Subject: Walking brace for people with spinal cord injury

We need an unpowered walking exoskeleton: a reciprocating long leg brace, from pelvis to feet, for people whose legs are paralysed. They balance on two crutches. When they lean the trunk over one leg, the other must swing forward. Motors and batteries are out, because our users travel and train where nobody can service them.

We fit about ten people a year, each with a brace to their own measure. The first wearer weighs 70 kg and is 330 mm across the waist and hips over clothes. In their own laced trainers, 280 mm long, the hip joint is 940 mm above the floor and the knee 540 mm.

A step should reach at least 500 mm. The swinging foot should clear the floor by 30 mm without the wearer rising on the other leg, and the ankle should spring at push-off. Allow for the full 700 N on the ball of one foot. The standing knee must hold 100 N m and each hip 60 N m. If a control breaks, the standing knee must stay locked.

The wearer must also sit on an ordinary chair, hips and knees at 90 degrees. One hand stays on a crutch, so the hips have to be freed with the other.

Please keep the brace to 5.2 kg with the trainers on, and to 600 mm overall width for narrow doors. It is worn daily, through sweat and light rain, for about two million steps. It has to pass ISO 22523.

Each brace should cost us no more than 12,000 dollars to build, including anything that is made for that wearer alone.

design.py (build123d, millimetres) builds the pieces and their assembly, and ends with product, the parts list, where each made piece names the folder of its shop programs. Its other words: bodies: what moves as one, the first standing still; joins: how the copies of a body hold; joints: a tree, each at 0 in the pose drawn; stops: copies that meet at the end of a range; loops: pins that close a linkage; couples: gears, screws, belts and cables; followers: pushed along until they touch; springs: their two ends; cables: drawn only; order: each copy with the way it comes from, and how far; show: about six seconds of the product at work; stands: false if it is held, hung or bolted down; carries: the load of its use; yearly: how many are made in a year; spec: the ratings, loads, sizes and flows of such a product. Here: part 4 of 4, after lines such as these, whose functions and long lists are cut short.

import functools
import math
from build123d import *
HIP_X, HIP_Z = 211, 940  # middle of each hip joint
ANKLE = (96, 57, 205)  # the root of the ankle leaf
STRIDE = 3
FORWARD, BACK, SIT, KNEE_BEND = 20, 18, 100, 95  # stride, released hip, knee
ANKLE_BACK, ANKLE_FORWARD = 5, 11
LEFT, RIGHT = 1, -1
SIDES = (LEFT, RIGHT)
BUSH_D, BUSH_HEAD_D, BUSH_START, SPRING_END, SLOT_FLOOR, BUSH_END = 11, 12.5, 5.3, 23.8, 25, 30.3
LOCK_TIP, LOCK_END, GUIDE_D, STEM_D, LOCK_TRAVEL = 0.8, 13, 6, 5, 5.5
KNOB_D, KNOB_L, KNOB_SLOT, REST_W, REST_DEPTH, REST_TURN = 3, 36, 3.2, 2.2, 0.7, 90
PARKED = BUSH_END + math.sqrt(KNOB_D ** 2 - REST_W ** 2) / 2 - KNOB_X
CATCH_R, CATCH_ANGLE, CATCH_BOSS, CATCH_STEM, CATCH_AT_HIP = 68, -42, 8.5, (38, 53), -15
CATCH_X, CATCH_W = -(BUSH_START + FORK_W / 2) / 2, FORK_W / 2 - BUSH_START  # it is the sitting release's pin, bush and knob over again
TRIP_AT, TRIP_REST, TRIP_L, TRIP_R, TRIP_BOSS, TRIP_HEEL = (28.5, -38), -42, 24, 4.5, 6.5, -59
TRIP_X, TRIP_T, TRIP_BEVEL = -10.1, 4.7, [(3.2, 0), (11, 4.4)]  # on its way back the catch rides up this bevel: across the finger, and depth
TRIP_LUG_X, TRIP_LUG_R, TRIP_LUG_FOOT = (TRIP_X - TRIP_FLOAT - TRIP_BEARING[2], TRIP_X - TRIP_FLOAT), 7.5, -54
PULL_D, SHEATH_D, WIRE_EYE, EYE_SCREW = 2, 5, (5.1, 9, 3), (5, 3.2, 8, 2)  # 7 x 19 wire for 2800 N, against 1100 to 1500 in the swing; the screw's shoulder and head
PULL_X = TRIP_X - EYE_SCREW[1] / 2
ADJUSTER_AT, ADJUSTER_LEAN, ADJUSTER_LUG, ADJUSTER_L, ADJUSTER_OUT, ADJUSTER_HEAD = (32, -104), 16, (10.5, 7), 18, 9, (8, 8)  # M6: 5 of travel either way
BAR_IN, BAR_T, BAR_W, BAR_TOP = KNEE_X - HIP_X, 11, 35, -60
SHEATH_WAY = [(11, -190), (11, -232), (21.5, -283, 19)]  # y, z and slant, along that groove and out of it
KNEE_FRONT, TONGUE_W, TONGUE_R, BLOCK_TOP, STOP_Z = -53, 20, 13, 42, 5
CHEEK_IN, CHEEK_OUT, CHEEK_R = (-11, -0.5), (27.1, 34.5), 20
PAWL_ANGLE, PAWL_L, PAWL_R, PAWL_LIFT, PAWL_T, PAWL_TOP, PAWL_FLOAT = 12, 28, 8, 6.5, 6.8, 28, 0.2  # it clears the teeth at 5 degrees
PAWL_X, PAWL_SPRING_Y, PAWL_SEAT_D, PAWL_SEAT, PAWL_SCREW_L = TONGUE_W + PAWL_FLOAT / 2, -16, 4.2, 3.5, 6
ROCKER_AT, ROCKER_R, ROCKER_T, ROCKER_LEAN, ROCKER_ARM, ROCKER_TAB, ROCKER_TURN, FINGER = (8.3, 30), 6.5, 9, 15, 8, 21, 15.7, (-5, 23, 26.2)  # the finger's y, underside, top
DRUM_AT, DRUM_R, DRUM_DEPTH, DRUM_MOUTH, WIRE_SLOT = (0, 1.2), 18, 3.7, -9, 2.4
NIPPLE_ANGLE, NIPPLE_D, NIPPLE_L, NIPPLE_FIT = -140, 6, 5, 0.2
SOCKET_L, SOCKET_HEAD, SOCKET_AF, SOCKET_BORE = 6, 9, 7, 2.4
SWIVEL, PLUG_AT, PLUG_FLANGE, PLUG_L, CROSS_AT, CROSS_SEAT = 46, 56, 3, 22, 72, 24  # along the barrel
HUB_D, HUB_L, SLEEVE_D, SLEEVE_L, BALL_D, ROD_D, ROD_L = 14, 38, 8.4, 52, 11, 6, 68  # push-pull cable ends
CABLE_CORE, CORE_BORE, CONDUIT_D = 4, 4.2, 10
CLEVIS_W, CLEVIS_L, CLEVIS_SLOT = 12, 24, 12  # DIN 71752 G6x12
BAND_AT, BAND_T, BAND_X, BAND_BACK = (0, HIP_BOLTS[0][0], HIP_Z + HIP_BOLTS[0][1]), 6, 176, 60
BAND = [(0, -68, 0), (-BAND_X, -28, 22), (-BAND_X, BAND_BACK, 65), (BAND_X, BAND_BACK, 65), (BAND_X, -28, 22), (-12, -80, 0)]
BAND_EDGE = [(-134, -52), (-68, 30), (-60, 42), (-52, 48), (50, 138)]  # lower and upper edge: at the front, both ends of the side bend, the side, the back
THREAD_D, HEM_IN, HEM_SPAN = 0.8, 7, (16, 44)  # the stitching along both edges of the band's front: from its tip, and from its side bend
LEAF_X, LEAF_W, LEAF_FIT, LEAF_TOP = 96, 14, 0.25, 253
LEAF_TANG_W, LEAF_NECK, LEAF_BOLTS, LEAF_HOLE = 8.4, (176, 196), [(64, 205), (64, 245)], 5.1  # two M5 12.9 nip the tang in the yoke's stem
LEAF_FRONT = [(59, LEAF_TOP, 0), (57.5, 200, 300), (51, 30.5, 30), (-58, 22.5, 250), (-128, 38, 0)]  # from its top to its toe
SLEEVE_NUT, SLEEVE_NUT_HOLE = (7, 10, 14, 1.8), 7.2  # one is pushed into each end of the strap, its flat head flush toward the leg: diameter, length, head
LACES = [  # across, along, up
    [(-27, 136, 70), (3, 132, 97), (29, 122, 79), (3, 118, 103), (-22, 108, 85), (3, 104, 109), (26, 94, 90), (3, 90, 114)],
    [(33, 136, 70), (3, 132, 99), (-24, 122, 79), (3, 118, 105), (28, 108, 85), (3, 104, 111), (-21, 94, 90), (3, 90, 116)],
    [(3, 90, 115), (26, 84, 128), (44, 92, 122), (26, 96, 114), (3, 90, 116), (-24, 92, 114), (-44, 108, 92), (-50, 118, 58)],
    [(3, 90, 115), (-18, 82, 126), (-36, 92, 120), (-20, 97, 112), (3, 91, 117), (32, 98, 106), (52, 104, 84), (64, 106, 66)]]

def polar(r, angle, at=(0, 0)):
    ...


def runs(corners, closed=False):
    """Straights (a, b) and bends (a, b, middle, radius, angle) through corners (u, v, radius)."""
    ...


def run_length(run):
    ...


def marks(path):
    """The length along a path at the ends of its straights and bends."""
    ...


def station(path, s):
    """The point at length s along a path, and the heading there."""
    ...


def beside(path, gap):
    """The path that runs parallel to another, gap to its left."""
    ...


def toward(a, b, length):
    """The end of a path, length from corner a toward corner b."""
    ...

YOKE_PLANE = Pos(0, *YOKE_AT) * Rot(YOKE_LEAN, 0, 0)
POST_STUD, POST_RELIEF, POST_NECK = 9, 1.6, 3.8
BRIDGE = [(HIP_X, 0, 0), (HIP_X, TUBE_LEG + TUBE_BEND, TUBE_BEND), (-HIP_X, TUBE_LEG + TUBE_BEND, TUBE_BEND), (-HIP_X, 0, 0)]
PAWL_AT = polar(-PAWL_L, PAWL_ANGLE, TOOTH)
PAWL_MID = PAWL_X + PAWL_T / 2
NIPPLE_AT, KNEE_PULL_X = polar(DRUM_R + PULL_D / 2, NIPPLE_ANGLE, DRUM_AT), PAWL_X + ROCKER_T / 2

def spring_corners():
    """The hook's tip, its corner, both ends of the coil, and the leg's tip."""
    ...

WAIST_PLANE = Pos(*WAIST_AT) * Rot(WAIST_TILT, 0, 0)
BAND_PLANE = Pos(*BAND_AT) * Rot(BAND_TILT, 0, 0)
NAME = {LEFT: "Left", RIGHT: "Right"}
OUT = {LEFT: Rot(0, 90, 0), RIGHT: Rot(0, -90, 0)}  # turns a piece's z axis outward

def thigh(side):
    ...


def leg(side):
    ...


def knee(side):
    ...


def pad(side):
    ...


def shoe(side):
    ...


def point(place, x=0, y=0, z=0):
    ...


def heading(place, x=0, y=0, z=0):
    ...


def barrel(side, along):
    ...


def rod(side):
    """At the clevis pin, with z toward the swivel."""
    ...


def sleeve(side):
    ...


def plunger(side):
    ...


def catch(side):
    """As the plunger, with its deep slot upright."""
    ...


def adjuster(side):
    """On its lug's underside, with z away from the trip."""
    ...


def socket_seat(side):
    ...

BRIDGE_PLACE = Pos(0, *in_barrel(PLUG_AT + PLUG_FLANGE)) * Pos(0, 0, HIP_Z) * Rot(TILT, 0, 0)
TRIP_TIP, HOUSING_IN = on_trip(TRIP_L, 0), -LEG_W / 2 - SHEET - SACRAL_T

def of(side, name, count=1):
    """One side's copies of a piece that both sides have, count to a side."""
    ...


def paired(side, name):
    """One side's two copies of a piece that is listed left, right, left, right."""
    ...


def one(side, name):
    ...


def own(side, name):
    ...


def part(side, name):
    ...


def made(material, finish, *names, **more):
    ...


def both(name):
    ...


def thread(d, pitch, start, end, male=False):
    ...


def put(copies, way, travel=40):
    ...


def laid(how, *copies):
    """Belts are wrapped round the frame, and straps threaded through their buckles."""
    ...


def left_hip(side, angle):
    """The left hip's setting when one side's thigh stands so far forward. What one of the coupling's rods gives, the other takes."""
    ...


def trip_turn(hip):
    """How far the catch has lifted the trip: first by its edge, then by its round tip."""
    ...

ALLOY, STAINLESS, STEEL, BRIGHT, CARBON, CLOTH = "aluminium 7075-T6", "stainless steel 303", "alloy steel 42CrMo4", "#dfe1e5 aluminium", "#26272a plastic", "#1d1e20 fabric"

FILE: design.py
CABLE, TRAINER, BUCKLE = "push-pull cable, 40 stroke, M6 rods, M14x1 bulkhead ends that swivel 12 deg, 2500 N", "laced trainer, 280 mm, ", "side-release buckle 50 mm, acetal, black"
SHIN_STRAP = "ladder strap 20 mm with ratchet buckle, ends 5 thick, 1000 N"
BUSHING = {"material": "mild steel strip with sintered bronze and PTFE lining", "finish": "tin-plated steel"}
# 42CrMo4 is bought tempered to 30 HRC. Every thread without a nylon-insert nut takes medium threadlocker.
pieces = {
    **made("PA12", CARBON, *both("housing"), *both("shell"), *both("footplate"), "Shin pad"),
    **made("aluminium 6061-T6", "#26272a paint", "Bridge", *both("belt plate"), "Sacral band"),
    **made(ALLOY, BRIGHT, "Hip plate", "Hip lever", *both("bracket"), *both("upper block"), *both("lower block"), "End plate", "Shell insert", "Cable plug", "Lock bush"),
    **made(STEEL, "#26272a paint", "Ankle leaf"),
    **made(ALLOY, "#232427 aluminium", "Thigh bar", "Arbor", *both("yoke")),
    **made(STAINLESS, "stainless steel", "Hip shaft", "Hip sleeve", "Hip cap", "Lock knob", "Knee sleeve"),
    **made(ALLOY, BRIGHT, "Spring post", threads=[thread(5, 0.8, CHEEK_OUT[1] - POST_STUD, CHEEK_OUT[1] - POST_RELIEF, True)]),
    **made(STEEL, "nickel", "Lock pin", "Pawl", "Pawl pin", *both("lock plate"), "Knee shaft", "Rocker", "Rocker pin", *both("trip"), "Trip pin"),
    **made("spring steel", "blackened steel", *both("knee spring")),
    **made("stainless steel 304", "stainless steel", "Lock spring", "Catch spring", "Pawl spring"),
    **made("TPU", "#3c3f48 plastic", "Bumper"),
    **made("foam", "#1d1e20 foam", "Pad liner", "Waist padding", "Waist lining", "Pelvic padding", "Lumbar pad", "Sacral pad", "Seat pad"),
    **made("fabric", CLOTH, "Waist belt", "Waist webbing", "Waist binding", "Pelvic band", *both("strap")),
    **made("leather", "#3b3e44 leather", *both("patch")),
    "Cable hub": {"bought": CABLE, "material": "steel", "finish": "blackened steel", "grams": 38, "threads": [thread(HUB_D, 1, -2.5, HUB_L, True)]},
    "Cable sleeve": {"bought": CABLE, "material": "brass", "finish": "nickel", "grams": 14},
    "Cable rod": {"bought": CABLE, "material": "stainless steel", "finish": "stainless steel", "grams": 15, "threads": [thread(ROD_D, 1, CLEVIS_SLOT + 1, CLEVIS_L + 6, True)]},
    "Hub nut": {"bought": "thin nut M14x1, 19 across flats", "material": "steel", "finish": "blackened steel", "grams": 6, "threads": [thread(HUB_D, 1, 0, 5)]},
    "Rod nut": {"bought": "ISO4035 M6"},
    "Adjuster nut": {"bought": "ISO4035 M6"},
    "Clevis": {"bought": "clevis DIN 71752 G6x12", "material": "steel", "finish": "zinc steel", "grams": 15, "threads": [thread(ROD_D, 1, CLEVIS_SLOT, CLEVIS_L)]},
    "Clevis pin": {"bought": "grooved clevis pin 6 x 12", "material": "steel", "finish": "zinc steel", "grams": 4},
    "Clevis clip": {"bought": "DIN6799 4"},
    "Hip bearing": {"bought": "flanged composite bush 12 x 14 x 9, flange 20", **BUSHING, "grams": 3.96},
    "Knee bearing": {"bought": "flanged composite bush 12 x 14 x 7, flange 20", **BUSHING, "grams": 3.35},
    "Clevis bearing": {"bought": "wrapped composite bush 6 x 8 x 6", **BUSHING, "grams": 0.99},
    "Trip bearing": {"bought": "wrapped composite bush 8 x 10 x 10", **BUSHING, "grams": 2.1},
    "Stop pin": {"bought": "hardened dowel pin 5 m6 x 20, steel, ISO 8734", "material": "hardened steel, 60 HRC", "finish": "ground steel", "grams": 3.08},
    "Bumper pin": {"bought": "hardened dowel pin 6 m6 x 24, steel, ISO 8734", "material": "hardened steel, 60 HRC", "finish": "ground steel", "grams": 5.33},
    "Wire nipple": {"bought": "swaged barrel nipple 6 x 5 for wire 2", "material": "stainless steel", "finish": "stainless steel", "grams": 1.1},
    "Wire eye": {"bought": "swaged ring eye, bore 5, for wire 2", "material": "stainless steel", "finish": "stainless steel", "grams": 1},
    "Eye screw": {"bought": "shoulder screw DIN 923 M4 x 3.2, steel", "material": "steel", "finish": "zinc steel", "grams": 1.6, "threads": [thread(4, 0.7, 0, 0.7 - TRIP_T, True)]},
    "Adjuster": {"bought": "cable adjuster M6 x 18 for sheath 5", "material": "steel", "finish": "blackened steel", "grams": 5.7, "threads": [thread(6, 1, 0, -ADJUSTER_L, True)]},
    "Sheath socket": {"bought": "cable stop M5 for sheath 5", "material": "steel", "finish": "blackened steel", "grams": 2.5, "threads": [thread(5, 0.8, 0, -SOCKET_L, True)]},
    "Strap nut": {"bought": "sleeve nut M5 x 10, flat head 14, hexagon socket 4, steel", "material": "mild steel S235", "finish": "zinc steel", "grams": 3.9,
                  "threads": [thread(5, 0.8, -SLEEVE_NUT[1], -2.7)]},
    "Knee washer": {"bought": "ISO7089 M5", "finish": "brass"},
    "Housing washer": {"bought": "ISO7089 M5", "finish": "stainless steel"},
    "Bar screw": {"bought": "ISO7380 M4x20", "finish": "brass"},  # class 10.9, yellow zinc
    "Knee screw": {"bought": "ISO7380 M5x20", "finish": "brass"},  # class 10.9, yellow zinc
    **{name: {"bought": size, "finish": "stainless steel"} for name, size in {
        "Bridge screw": "ISO7380 M5x16", "Hip screw": "ISO7380 M6x12", "Lock plate screw": "ISO7380 M6x14", "Cheek plug": "ISO4026 M6x10", "Shaft screw": "ISO4762 M6x12",
        "Post screw": "ISO4762 M5x12", "Floor screw": "ISO4762 M5x6", "Pawl screw": "ISO4026 M5x6", "Tab screw": "ISO4762 M5x20",
        "Inner strap screw": "ISO4762 M5x8", "Outer strap screw": "ISO4762 M5x16", "Housing bolt": "ISO4762 M5x45", "Housing nut": "DIN1587 M5", "Belt nut": "ISO7040 M5",
        "Plate screw": "ISO7380 M5x12", "Belt screw": "ISO7380 M5x12", "Band screw": "ISO7380 M5x12", "Band nut": "ISO7040 M5"}.items()},
    "Top screw": {"bought": "ISO4762 M5x10", "finish": "blackened steel"},
    "Leaf bolt": {"bought": "ISO4762 M5x25", "finish": "blackened steel"},  # class 12.9
    "Leaf nut": {"bought": "ISO7040 M5", "finish": "blackened steel"},
    "Nut insert": {"bought": "INSERT M5x8"},
    "Large washer": {"bought": "large or penny washer ISO7093 M5, 15 x 1, zinc steel", "material": "mild steel", "finish": "zinc steel", "grams": 1.21},
    "Ratchet strap": {"bought": SHIN_STRAP, "material": "TPU", "finish": "black plastic", "grams": 24},
    "Ladder strap": {"bought": SHIN_STRAP, "material": "TPU", "finish": "black plastic", "grams": 8},
    "Buckle socket": {"bought": BUCKLE, "material": "pom", "finish": "black plastic", "grams": 12.2},
    "Buckle plug": {"bought": BUCKLE, "material": "pom", "finish": "black plastic", "grams": 10.8},
    **{f"{NAME[s]} sole": {"bought": TRAINER + NAME[s].lower(), "material": "foam", "finish": "#6d6c80 rubber", "grams": 170} for s in SIDES},

    **{f"{NAME[s]} upper": {"bought": TRAINER + NAME[s].lower(), "material": "fabric", "finish": "#23242c fabric", "grams": 100} for s in SIDES},
}

bodies, joints, stops, loops, couples, followers, springs, cables, joins = {"pelvis": []}, [], [], [], [], [], [], [], []
frame_steps, hip_steps, leg_steps, belt_steps = [], [], [], []
CATCH_IN, CATCH_OUT, CATCH_RIDING = -PARKED, LOCK_TRAVEL - PARKED, TRIP_X + TRIP_T - (CATCH_X + LOCK_TIP + PARKED)
for s in SIDES:
    out, inward, up, down, back = (s, 0, 0), (-s, 0, 0), heading(thigh(s), z=1), heading(thigh(s), z=-1), heading(thigh(s), y=1)
    lever_body, thigh_body, shank_body, pawl_body, rocker_body, trip_body, foot_body = (part(s, name) for name in ("lever", "thigh", "shank", "pawl", "rocker", "trip", "foot"))
    catch_pin, catch_bush, catch_knob = (paired(s, name)[1] for name in ("Lock pin", "Lock bush", "Lock knob"))
    bodies |= {
        lever_body: [one(s, "Hip lever"), *of(s, "Stop pin", 2), one(s, "Clevis bearing"), *paired(s, "Hip sleeve"), *paired(s, "Hip bearing")],
        part(s, "sleeve"): of(s, "Cable sleeve"),
        part(s, "rod"): [one(s, name) for name in ("Cable rod", "Rod nut", "Clevis", "Clevis pin", "Clevis clip")],
        thigh_body: [own(s, "bracket"), own(s, "upper block"), own(s, "knee spring"),
                     *(one(s, name) for name in ("Lock bush", "Lock spring", "Trip bearing", "Adjuster", "Adjuster nut", "Thigh bar", "Pawl pin", "Pawl spring",
                                                 "Pawl screw", "Rocker pin")),
                     *of(s, "Bar screw", 6), *of(s, "Knee screw", 2), *of(s, "Knee washer", 2), *paired(s, "Knee bearing")],
        part(s, "plunger"): [one(s, "Lock pin"), one(s, "Lock knob")],
        part(s, "catch"): [catch_pin, catch_knob],
        trip_body: [own(s, "trip"), *(one(s, name) for name in ("Trip pin", "Wire eye", "Eye screw"))],
        rocker_body: [one(s, "Rocker"), one(s, "Sheath socket")],
        pawl_body: [one(s, "Pawl")],
        foot_body: [one(s, "Ankle leaf"), *(own(s, name) for name in ("footplate", "sole", "upper"))],
        shank_body: [*(own(s, name) for name in ("lower block", "lock plate", "yoke", "shell")), *paired(s, "Strap nut"), *of(s, "Tab screw", 4), *of(s, "Leaf bolt", 2),
                     *of(s, "Leaf nut", 2),
                     *(one(s, name) for name in ("Knee sleeve", "Lock plate screw", "Floor screw", "Cheek plug", "Wire nipple", "Bumper", "Bumper pin", "Knee shaft", "Arbor",
                                                 "Spring post", "End plate", "Shaft screw", "Post screw", "Shell insert", "Shin pad", "Pad liner", "Ratchet strap",
                                                 "Ladder strap", "Inner strap screw", "Outer strap screw"))]}
    hip_range, release, gait, trip, rock = [s * STRIDE - BACK, s * STRIDE + FORWARD], *(part(s, name) for name in ("hip release", "gait", "knee trip", "knee release"))
    joints += [
        # The wearer's weight turns the hips; the cable bears 60 N m on a lever of 41 to 52.
        {"name": part(s, "hip"), "type": "hinge", "on": "pelvis", "moves": lever_body, "at": point(thigh(s)), "axis": [-1, 0, 0], "range": hip_range, "holds_by": "load"},
        {"name": part(s, "swivel"), "type": "hinge", "on": "pelvis", "moves": part(s, "sleeve"), "at": point(sleeve(s)), "axis": [1, 0, 0]},
        {"name": part(s, "stroke"), "type": "slide", "on": part(s, "sleeve"), "moves": part(s, "rod"), "at": point(sleeve(s), z=SLEEVE_L), "axis": heading(rod(s), z=1),
         "range": [-20, 20]},
        # The seat and the wearer's body end this range, not a stop.
        {"name": part(s, "sit"), "type": "hinge", "on": lever_body, "moves": thigh_body, "at": point(thigh(s)), "axis": [-1, 0, 0], "range": [0, SIT],
         "after": {release + ".slide": LOCK_TRAVEL}, "holds_by": [one(s, "Lock pin"), one(s, "Hip lever")]},
        {"name": release, "type": "turn-slide", "on": thigh_body, "moves": part(s, "plunger"), "at": point(plunger(s), z=LOCK_END), "axis": list(out),
         "range": {"slide": [0, LOCK_TRAVEL], "turn": [0, REST_TURN]}, "after": {release + ".slide": LOCK_TRAVEL}},
        # The catch goes right in only under the trip, when its leg is back.
        {"name": gait, "type": "turn-slide", "on": "pelvis", "moves": part(s, "catch"), "at": point(catch(s), z=LOCK_END), "axis": list(out),
         "range": {"slide": [CATCH_IN, CATCH_OUT], "turn": [0, REST_TURN]}, "after": {"left hip": left_hip(s, 1 - BACK), gait + ".slide": CATCH_OUT, gait + ".turn": REST_TURN}},
        {"name": trip, "type": "hinge", "on": thigh_body, "moves": trip_body, "at": point(thigh(s), s * sum(TRIP_LUG_X) / 2, *TRIP_AT), "axis": [1, 0, 0], "range": [0, KNEE_BEND],
         "after": {rock: ROCKER_TURN}},
        {"name": part(s, "knee"), "type": "hinge", "on": thigh_body, "moves": shank_body, "at": point(knee(s), s * TONGUE_W / 2), "axis": [1, 0, 0], "range": [0, KNEE_BEND],
         "after": {rock: ROCKER_TURN}},
        {"name": rock, "type": "hinge", "on": thigh_body, "moves": rocker_body, "at": point(knee(s), s * KNEE_PULL_X, *ROCKER_AT), "axis": [-1, 0, 0], "range": [0, ROCKER_TURN],
         "holds_by": "hand"},
        {"name": part(s, "pawl lift"), "type": "hinge", "on": thigh_body, "moves": pawl_body, "at": point(knee(s), s * PAWL_MID, *PAWL_AT), "axis": [1, 0, 0], "range": [0, PAWL_LIFT]},
        # The leaf and the nylon spine over it bend together, along their whole length
        {"name": part(s, "ankle"), "type": "hinge", "on": shank_body, "moves": foot_body, "flexes": own(s, "footplate"), "at": point(leg(s), s * ANKLE[0], *ANKLE[1:]),
         "axis": [-1, 0, 0], "range": [-ANKLE_BACK, ANKLE_FORWARD]}]
    loops += [{"between": [part(s, "rod"), lever_body], "at": point(rod(s)), "axis": [1, 0, 0]}]
    couples += [{"follows": part(s, "knee"), "drive": trip, "ratio": 1, "cable": True}]  # 34 of wire for 95 degrees, of which the rocker takes the first 2.2
    followers += [{"joint": part(s, "pawl lift"), "between": [one(s, "Pawl"), one(s, "Rocker"), own(s, "lock plate")], "toward": -1}]
    stops += [{"joint": part(s, "hip"), "at": at, "between": [stop, one(s, "Hip plate")]} for at, stop in zip(hip_range[::-1], of(s, "Stop pin", 2))]
    stops += [{"joint": part(s, "sit"), "at": 0, "between": [own(s, "bracket"), one(s, "Hip lever")]},
              {"joint": release + ".slide", "at": 0, "between": [one(s, "Lock knob"), one(s, "Lock bush")]},
              {"joint": release + ".slide", "at": LOCK_TRAVEL, "between": [one(s, "Lock pin"), one(s, "Lock bush")]},
              {"joint": gait + ".slide", "at": CATCH_IN, "between": [catch_knob, catch_bush]},
              {"joint": gait + ".slide", "at": CATCH_OUT, "between": [catch_pin, catch_bush]},
              {"joint": trip, "at": 0, "between": [own(s, "trip"), own(s, "bracket")]},
              {"joint": part(s, "knee"), "at": 0, "between": [one(s, "Bumper"), own(s, "upper block")]},
              {"joint": part(s, "knee"), "at": KNEE_BEND, "between": [own(s, "lower block"), own(s, "upper block")]},
              {"joint": rock, "at": 0, "between": [one(s, "Rocker"), own(s, "upper block")]},
              {"joint": part(s, "pawl lift"), "at": 0, "between": [one(s, "Pawl"), own(s, "lock plate")]},
              {"joint": part(s, "pawl lift"), "at": PAWL_LIFT, "between": [one(s, "Pawl"), own(s, "upper block")]}]
    hook, *_, leg_tip = spring_corners()
    springs += [{"copy": own(s, "knee spring"), "from": [thigh_body, point(knee(s), s * hook.X, hook.Y, hook.Z)],
                 "to": [shank_body, point(knee(s), s * leg_tip.X, leg_tip.Y, leg_tip.Z)]},
                {"copy": one(s, "Lock spring"), "from": [part(s, "plunger"), point(plunger(s), z=LOCK_END)], "to": [thigh_body, point(plunger(s), z=SPRING_END)]},
                {"copy": one(s, "Pawl spring"), "from": [pawl_body, point(knee(s), s * PAWL_MID, PAWL_SPRING_Y, PAWL_TOP - PAWL_SEAT)],
                 "to": [thigh_body, point(knee(s), s * PAWL_MID, PAWL_SPRING_Y, BLOCK_TOP - PAWL_SCREW_L)]},
                {"copy": one(s, "Catch spring"), "from": [part(s, "catch"), point(catch(s), z=LOCK_END + PARKED)], "to": ["pelvis", point(catch(s), z=SPRING_END)]},
                {"copy": one(s, "Ankle leaf"), "from": [shank_body, point(leg(s), s * LEAF_X, *LEAF_BOLTS[1])], "to": [foot_body, point(leg(s), s * LEAF_X, *LEAF_FRONT[-1][:2])]}]
    joins += [[a, b, how] for how, pairs in {
        "glue": [("Bridge-1", own(s, "housing")), (one(s, "Hip plate"), own(s, "housing")), (one(s, "Lock bush"), own(s, "bracket")), (one(s, "Lock knob"), one(s, "Lock pin")),
                 (catch_bush, one(s, "Hip plate")), (catch_knob, catch_pin), (own(s, "yoke"), own(s, "shell")),
                 (own(s, "footplate"), own(s, "shell")), (own(s, "footplate"), own(s, "yoke")),
                 (one(s, "Shell insert"), own(s, "yoke")), (one(s, "Bumper pin"), own(s, "lower block")), (one(s, "Bumper"), own(s, "lower block")),
                 (one(s, "Shin pad"), one(s, "Pad liner")), (one(s, "Shin pad"), one(s, "Ratchet strap"))],
        "press": [*zip(paired(s, "Hip bearing"), paired(s, "Hip sleeve")), *((bearing, own(s, "upper block")) for bearing in paired(s, "Knee bearing")),
                  (one(s, "Hip shaft"), one(s, "Hip plate")), *((held, one(s, "Hip lever")) for held in (one(s, "Clevis bearing"), *of(s, "Stop pin", 2))),
                  (one(s, "Pawl pin"), own(s, "upper block")), (one(s, "Rocker pin"), own(s, "upper block")), (one(s, "Trip bearing"), own(s, "bracket")),
                  (one(s, "Trip pin"), own(s, "trip")), *zip(paired(s, "Strap nut"), (one(s, "Ratchet strap"), one(s, "Ladder strap"))),
                  *((nut, own(s, "housing")) for nut in of(s, "Nut insert", 2))],  # the knurled inserts are melted in
        "snap": [(one(s, "Clevis clip"), one(s, "Clevis pin"))],
        "rests": [(own(s, "footplate"), own(s, "sole"))],  # the trainer is laced over foot and footplate
        "sew": [(own(s, "patch"), "Pelvic band-1"), (own(s, "strap"), "Pelvic band-1")]}.items() for a, b in pairs]

    # The trip's wire only pulls, so both ends of its sheath are pushed into their seats; if it breaks, the knee stays locked. The sheath springs into the bar's groove.
    seat, in_groove = socket_seat(s), lambda y, z, lean=0: [thigh_body, point(thigh(s), s * (BAR_IN + BAR_T / 2), y, z), heading(thigh(s), 0, *polar(1, lean - 90))]
    on_drum = lambda body, angle: [body, point(knee(s), s * KNEE_PULL_X, *polar(DRUM_R + PULL_D / 2 + 0.1, angle, DRUM_AT)), heading(knee(s), 0, *polar(1, angle - 90))]
    sheath = [*([thigh_body, point(adjuster(s), z=ADJUSTER_OUT + v), heading(adjuster(s), z=1)] for v in (2, ADJUSTER_HEAD[1] + 2)), *(in_groove(*at) for at in SHEATH_WAY),
              *([rocker_body, point(seat, z=v), heading(seat, z=-1)] for v in (SOCKET_HEAD + 2, 2))]
    eye, mouth = Vector(point(thigh(s), s * PULL_X, *TRIP_TIP)), Vector(point(adjuster(s), z=ADJUSTER_OUT - ADJUSTER_L))
    pull = (mouth - eye).normalized()
    cables += [{"d": SHEATH_D, "finish": "black plastic", "through": sheath},
               {"d": PULL_D, "finish": "stainless steel", "through": [
                   [trip_body, list(eye + pull * WIRE_EYE[1] / 2), list(pull)], [thigh_body, list(mouth), heading(adjuster(s), z=1)], *sheath,
                   [rocker_body, point(seat, z=-SOCKET_L), heading(seat, z=-1)], on_drum(thigh_body, 5), on_drum(thigh_body, -30), on_drum(shank_body, NIPPLE_ANGLE + 9)]}]
    for lace in LACES:
        points = [Vector(point(shoe(s), s * x, -along, z)) for x, along, z in lace]
        ways = [(points[min(k + 1, len(points) - 1)] - points[max(k - 1, 0)]).normalized() for k in range(len(points))]
        cables.append({"d": 3, "finish": "black fabric", "through": [[foot_body, list(p), list(way)] for p, way in zip(points, ways)]})

    forward, along_rod = heading(barrel(s, 0), z=-1), heading(rod(s), z=-1)
    frame_steps += [
        {"put": of(s, "Cable plug"), "path": [[24 * v for v in forward], [100 * v for v in along_rod]]},
        {"put": of(s, "Hub nut"), "path": [[14 * v for v in forward], [100 * v for v in along_rod]]},
        {"group": part(s, "housing"), "steps": [put(own(s, "housing"), up), put(of(s, "Nut insert", 2), inward, 15)]}, put("@" + part(s, "housing"), forward, 190),
        *(put(screw, way) for screw, way in zip(paired(s, "Bridge screw"), (out, inward))),
        put(one(s, "Rod nut"), along_rod, 25), put(one(s, "Clevis"), along_rod, 25)]
    hip_steps += [  # all that is pressed is pressed on the bench
        {"group": part(s, "plunger"), "steps": [put(one(s, "Lock pin"), out), put(one(s, "Lock spring"), out), put(one(s, "Lock bush"), out), put(one(s, "Lock knob"), back)]},
        {"group": part(s, "catch"), "steps": [put(catch_pin, out), put(one(s, "Catch spring"), out), put(catch_bush, out), put(catch_knob, (0, 1, 0))]},
        {"group": part(s, "bracket"), "steps": [
            put(own(s, "bracket"), up), put(one(s, "Trip bearing"), inward, 15), put(own(s, "trip"), back), put(one(s, "Trip pin"), inward, 20), put(one(s, "Wire eye"), inward, 15),
            put(one(s, "Eye screw"), inward, 15), *(put(one(s, name), heading(adjuster(s), z=1), 25) for name in ("Adjuster nut", "Adjuster"))]},
        *({"group": sleeve_copy, "steps": [put(sleeve_copy, way), put(bearing, way, 15)]}
          for sleeve_copy, bearing, way in zip(paired(s, "Hip sleeve"), paired(s, "Hip bearing"), (out, inward))),
        {"group": part(s, "hip"), "steps": [
            put(one(s, "Hip lever"), up), put(one(s, "Clevis bearing"), out, 15), put(of(s, "Stop pin", 2), out, 30), put(one(s, "Hip plate"), (0, 1, 0), 60),
            put("@" + part(s, "bracket"), down, 70), put(one(s, "Hip shaft"), (1, 0, 0), 45),
            *(put(prefix + paired(s, name)[k], way, 20) for k, way in enumerate((out, inward)) for prefix, name in (("@", "Hip sleeve"), ("", "Hip cap"), ("", "Hip screw"))),
            put("@" + part(s, "plunger"), out), put("@" + part(s, "catch"), out)]},
        {**put("@" + part(s, "hip"), (0, -0.6, -0.8), 80), "aside": {one(s, name): [-16 * v for v in along_rod] for name in ("Cable rod", "Rod nut", "Clevis")}},
        put(one(s, "Clevis pin"), out, 25), put(one(s, "Clevis clip"), heading(rod(s) * OUT[s], x=-1), 15),
        put(own(s, "belt plate"), inward, 20), put(one(s, "Top screw"), inward), put(one(s, "Large washer"), inward), put(one(s, "Plate screw"), inward)]
    leg_steps += [
        put(of(s, "Housing washer", 2), out, 15), put(of(s, "Housing bolt", 2), out, 60), put(of(s, "Housing nut", 2), inward, 20),
        {"group": part(s, "leg"), "steps": [
            put(own(s, "upper block"), up), *(put(bearing, way, 15) for bearing, way in zip(paired(s, "Knee bearing"), (out, inward))), put(one(s, "Knee sleeve"), out),
            put(one(s, "Pawl"), out), put(one(s, "Pawl pin"), out), put(one(s, "Pawl spring"), up), put(one(s, "Pawl screw"), up),
            put(one(s, "Rocker"), out), put(one(s, "Rocker pin"), out), put(one(s, "Sheath socket"), heading(seat, z=1), 20),
            put(one(s, "Thigh bar"), inward), put(of(s, "Knee washer", 2), inward), put(of(s, "Knee screw", 2), inward),
            {"group": part(s, "fork"), "steps": [
                put(own(s, "lower block"), up), {"group": part(s, "lock"), "steps": [put(own(s, "lock plate"), up), put(one(s, "Wire nipple"), out)]},
                put("@" + part(s, "lock"), up, 60), put(one(s, "Lock plate screw"), out), put(one(s, "Bumper pin"), up, 60), put(one(s, "Bumper"), up, 60),
                put(one(s, "Cheek plug"), inward), put(one(s, "Floor screw"), out)]},
            put("@" + part(s, "fork"), heading(knee(s), 0, *polar(1, PAWL_ANGLE - 90)), 70), put(one(s, "Knee shaft"), inward, 100), put(one(s, "Arbor"), out, 50),
            put(own(s, "knee spring"), out, 70),
            *(put(one(s, name), out, 30) for name in ("Spring post", "End plate", "Shaft screw", "Post screw"))]},
        {"group": part(s, "shell"), "steps": [
            put(own(s, "shell"), up), put(own(s, "footplate"), down, 30), put(own(s, "yoke"), heading(leg(s) * YOKE_PLANE, y=1), 120), put(one(s, "Shell insert"), up, 40),
            put(one(s, "Ankle leaf"), heading(leg(s), 0, *polar(1, -13)), 60), put(of(s, "Leaf bolt", 2), inward), put(of(s, "Leaf nut", 2), out, 20),
            {"group": part(s, "pad"), "steps": [put(one(s, "Shin pad"), up), put(one(s, "Pad liner"), heading(pad(s), y=1)),
                                                put([one(s, "Ratchet strap"), one(s, "Ladder strap")], heading(pad(s), y=-1), 80)]},
            put("@" + part(s, "pad"), heading(pad(s), y=-1), 90), *(put(nut, way, 20) for nut, way in zip(paired(s, "Strap nut"), (out, inward))),
            put(one(s, "Inner strap screw"), inward, 20), put(one(s, "Outer strap screw"), out, 20)]},
        put("@" + part(s, "leg"), inward, 30), put(of(s, "Bar screw", 6), inward), put("@" + part(s, "shell"), down, 60), put(of(s, "Tab screw", 4), out),
        {"put": [own(s, "sole"), own(s, "upper")], "in_place": "opened"}]  # unlaced and drawn over the footplate
    belt_steps += [put(f"Large washer-{3 + (s == RIGHT)}", inward, 20), put(one(s, "Belt nut"), (0, 0.6, 0.8), 50), put(one(s, "Belt screw"), inward, 25)]

# There is no electric supply: the only cables are the coupling, the two trip wires, the laces and the stitching.
# The coupling is threaded whole through the open bridge; a plug is then screwed over each end, and pinned by two screws.
# Without these, both plugs come out through the housings' mouths, and the bridge stays bonded.
CONDUIT = [(HIP_X, SWIVEL + HUB_L - 9 - PLUG_AT - PLUG_FLANGE, 0), *BRIDGE[1:3], (-HIP_X, SWIVEL + HUB_L - 9 - PLUG_AT - PLUG_FLANGE, 0)]
conduit = [["pelvis", point(BRIDGE_PLACE, p.X, p.Y), heading(BRIDGE_PLACE, way.X, way.Y)]
           for p, way in (station(CONDUIT, at) for at in sorted({*marks(CONDUIT), *(sum(marks(CONDUIT)[k:k + 2]) / 2 for k in (1, 3))}))]
core = [[[part(s, "rod"), point(rod(s), z=CLEVIS_SLOT + ROD_L), heading(rod(s), z=s)], ["pelvis", point(barrel(s, SWIVEL + 4)), heading(barrel(s, 0), z=s)]][::s] for s in SIDES]
for tip, bend, length in ((0, 1, run_length(runs(BAND)[0])), (-1, -2, run_length(runs(BAND)[-1]))):  # the stitching on the pelvic band's two front ends
    face = beside(BAND, (BAND_T + THREAD_D) / 2)
    for at_tip, at_bend, inward in zip(*BAND_EDGE[:2], SIDES):
        ends = [Vector(point(BAND_PLANE, *toward(face[tip], face[bend], v)[:2], at_tip + (at_bend - at_tip) * v / length + inward * HEM_IN))
                for v in (HEM_SPAN[0], length - HEM_SPAN[1])]
        cables.append({"d": THREAD_D, "finish": "#3b3e44 fabric", "through": [["pelvis", list(p), list((ends[1] - ends[0]).normalized())] for p in ends]})
cables += [{"d": CONDUIT_D, "finish": "black plastic", "through": conduit}, {"d": CABLE_CORE, "finish": "stainless steel", "through": core[0] + conduit + core[1]}]
couples += [{"follows": "right stroke", "drive": "left stroke", "ratio": -1, "cable": True}]
joins += [[a, b, "sew"] for a, b in [("Waist webbing-1", "Waist belt-1"), ("Waist binding-1", "Waist belt-1"), ("Waist binding-2", "Waist belt-1"),
                                     ("Waist padding-1", "Waist belt-1"), ("Waist lining-1", "Waist padding-1"), ("Lumbar pad-1", "Waist lining-1"),
                                     ("Waist webbing-1", "Buckle socket-1"), ("Pelvic padding-1", "Pelvic band-1"), ("Seat pad-2", "Seat pad-1")]]
joins += [["Sacral pad-1", pad_copy, "glue"] for pad_copy in ("Pelvic padding-1", "Seat pad-1")]
joins += [["Waist webbing-1", "Buckle plug-1", "linked"], ["Right strap-1", "Buckle socket-2", "tie"], ["Left strap-1", "Buckle plug-2", "tie"]]  # wound through the ladder locks
band_front, band_back, waist_front = heading(BAND_PLANE, y=-1), heading(BAND_PLANE, y=1), heading(WAIST_PLANE, y=-1)
order = [
    {"put": ["Bridge-1"]}, {"put": [one(s, name) for s in SIDES for name in ("Cable hub", "Cable sleeve", "Cable rod")], "in_place": "threaded"},
    *frame_steps, *hip_steps, put("Sacral band-1", band_back, 150), *leg_steps,
    *laid("wound", "Pelvic band-1", "Pelvic padding-1"),
    put(["Large washer-5", "Large washer-6"], band_front), put(["Band screw-1", "Band screw-2"], band_front), put(["Band nut-1", "Band nut-2"], band_back, 25),
    *(put(copy, band_front, 25) for copy in ("Sacral pad-1", "Seat pad-1", "Seat pad-2")), put(["Left patch-1", "Right patch-1"], heading(BAND_PLANE, z=-1), 130),
    put(["Buckle socket-2", "Buckle plug-2"], band_front), *laid("threaded", "Left strap-1", "Right strap-1"),
    *laid("wound", "Waist belt-1", "Waist padding-1", "Waist binding-1", "Waist binding-2"),
    put(["Buckle socket-1", "Buckle plug-1"], waist_front), *laid("threaded", "Waist webbing-1"), *belt_steps, *laid("wound", "Waist lining-1"), put("Lumbar pad-1", waist_front)]


def step(side):
    """The leg behind loads its leaf, and its catch snaps in. As it swings forward the catch lifts the trip, which frees the knee and bends it. The trip slips off,
    the knee's spring throws the shank forward and the pawl drops in. Meanwhile the other leg stays locked, and its catch rides back over its trip."""
    trip, rock, ankle, own_catch, other_catch = *(part(side, name) for name in ("knee trip", "knee release", "ankle", "gait.slide")), part(-side, "gait.slide")
    move = lambda hip, seconds, more: {"move": {"left hip": left_hip(side, hip), **more}, "seconds": seconds}
    swing = [{**move(hip, 0.09, {trip: trip_turn(hip) + 0.3, **({other_catch: CATCH_RIDING} if hip > -9 else {})}), "steady": True} for hip in range(-12, 13, 4)]
    return [move(1 - BACK, 0.3, {ankle: ANKLE_FORWARD}), {"move": {own_catch: CATCH_IN}, "seconds": 0.05}, move(CATCH_AT_HIP - 0.1, 0.12, {ankle: 0, rock: ROCKER_TURN}),
            *swing, {**move(15, 0.07, {}), "steady": True}, move(FORWARD - 2, 0.35, {trip: 0, rock: 0})]


def on_both(moves, seconds):
    return {"move": {part(s, name): value for s in SIDES for name, value in moves.items()}, "seconds": seconds}


def set_plunger(side, name, out, turn, slide):
    """One hand pulls the knob, turns it and lets it go."""
    return [{"move": {part(side, f"{name}.{way}"): value}, "seconds": 0.08} for way, value in (("slide", out), ("turn", turn), ("slide", slide))]


def set_catches(turn, slide):
    return [move for s in SIDES for move in set_plunger(s, "gait", CATCH_OUT, turn, slide)]


def set_releases(turn, slide):
    return [move for s in SIDES for move in set_plunger(s, "hip release", LOCK_TRAVEL, turn, slide)]


# To sit, the wearer parks the catches, frees the hips and lets himself down on locked knees. Seated, he presses the rockers' tabs and bends the knees.
# He rises with the pawls in: they click over the teeth, and hold every 15 degrees that he gains.
walk = [*set_catches(REST_TURN, CATCH_RIDING), *step(LEFT), *step(RIGHT), {"move": {"right gait.slide": CATCH_RIDING}, "seconds": 0.05},
        {"move": {"left hip": STRIDE}, "seconds": 0.3}]
sit_down = [*set_catches(0, 0), *set_releases(REST_TURN, PARKED), on_both({"sit": 70}, 0.6), on_both({"knee release": ROCKER_TURN}, 0.1),
            on_both({"sit": 90, "knee trip": 90}, 0.6), on_both({"knee release": 0}, 0.1)]
stand_up = [on_both({"sit": 0, "knee trip": 0}, 1), *set_releases(0, 0), {"move": {"left hip": 0}, "seconds": 0.2}]

product = {
    "name": "Passive walking exoskeleton",
    "yearly": 10,
    "pieces": pieces, "bodies": bodies, "joins": joins, "joints": joints, "stops": stops, "loops": loops, "springs": springs, "cables": cables, "order": order,
    "couples": couples, "followers": followers,
    "show": [*walk, *sit_down, *stand_up],
    "stands": False,  # it is worn, and the wearer balances on crutches
    "carries": [{"on": [own(s, "footplate") for s in SIDES], "newtons": 700}],  # a wearer of 70 kg
    "spec": {"grams": 5240,
             "loads": [{"joint": "left hip", "newton_metres": 60}, {"joint": "left sit", "newton_metres": 60}, {"joint": "left knee", "newton_metres": 100}]},
}
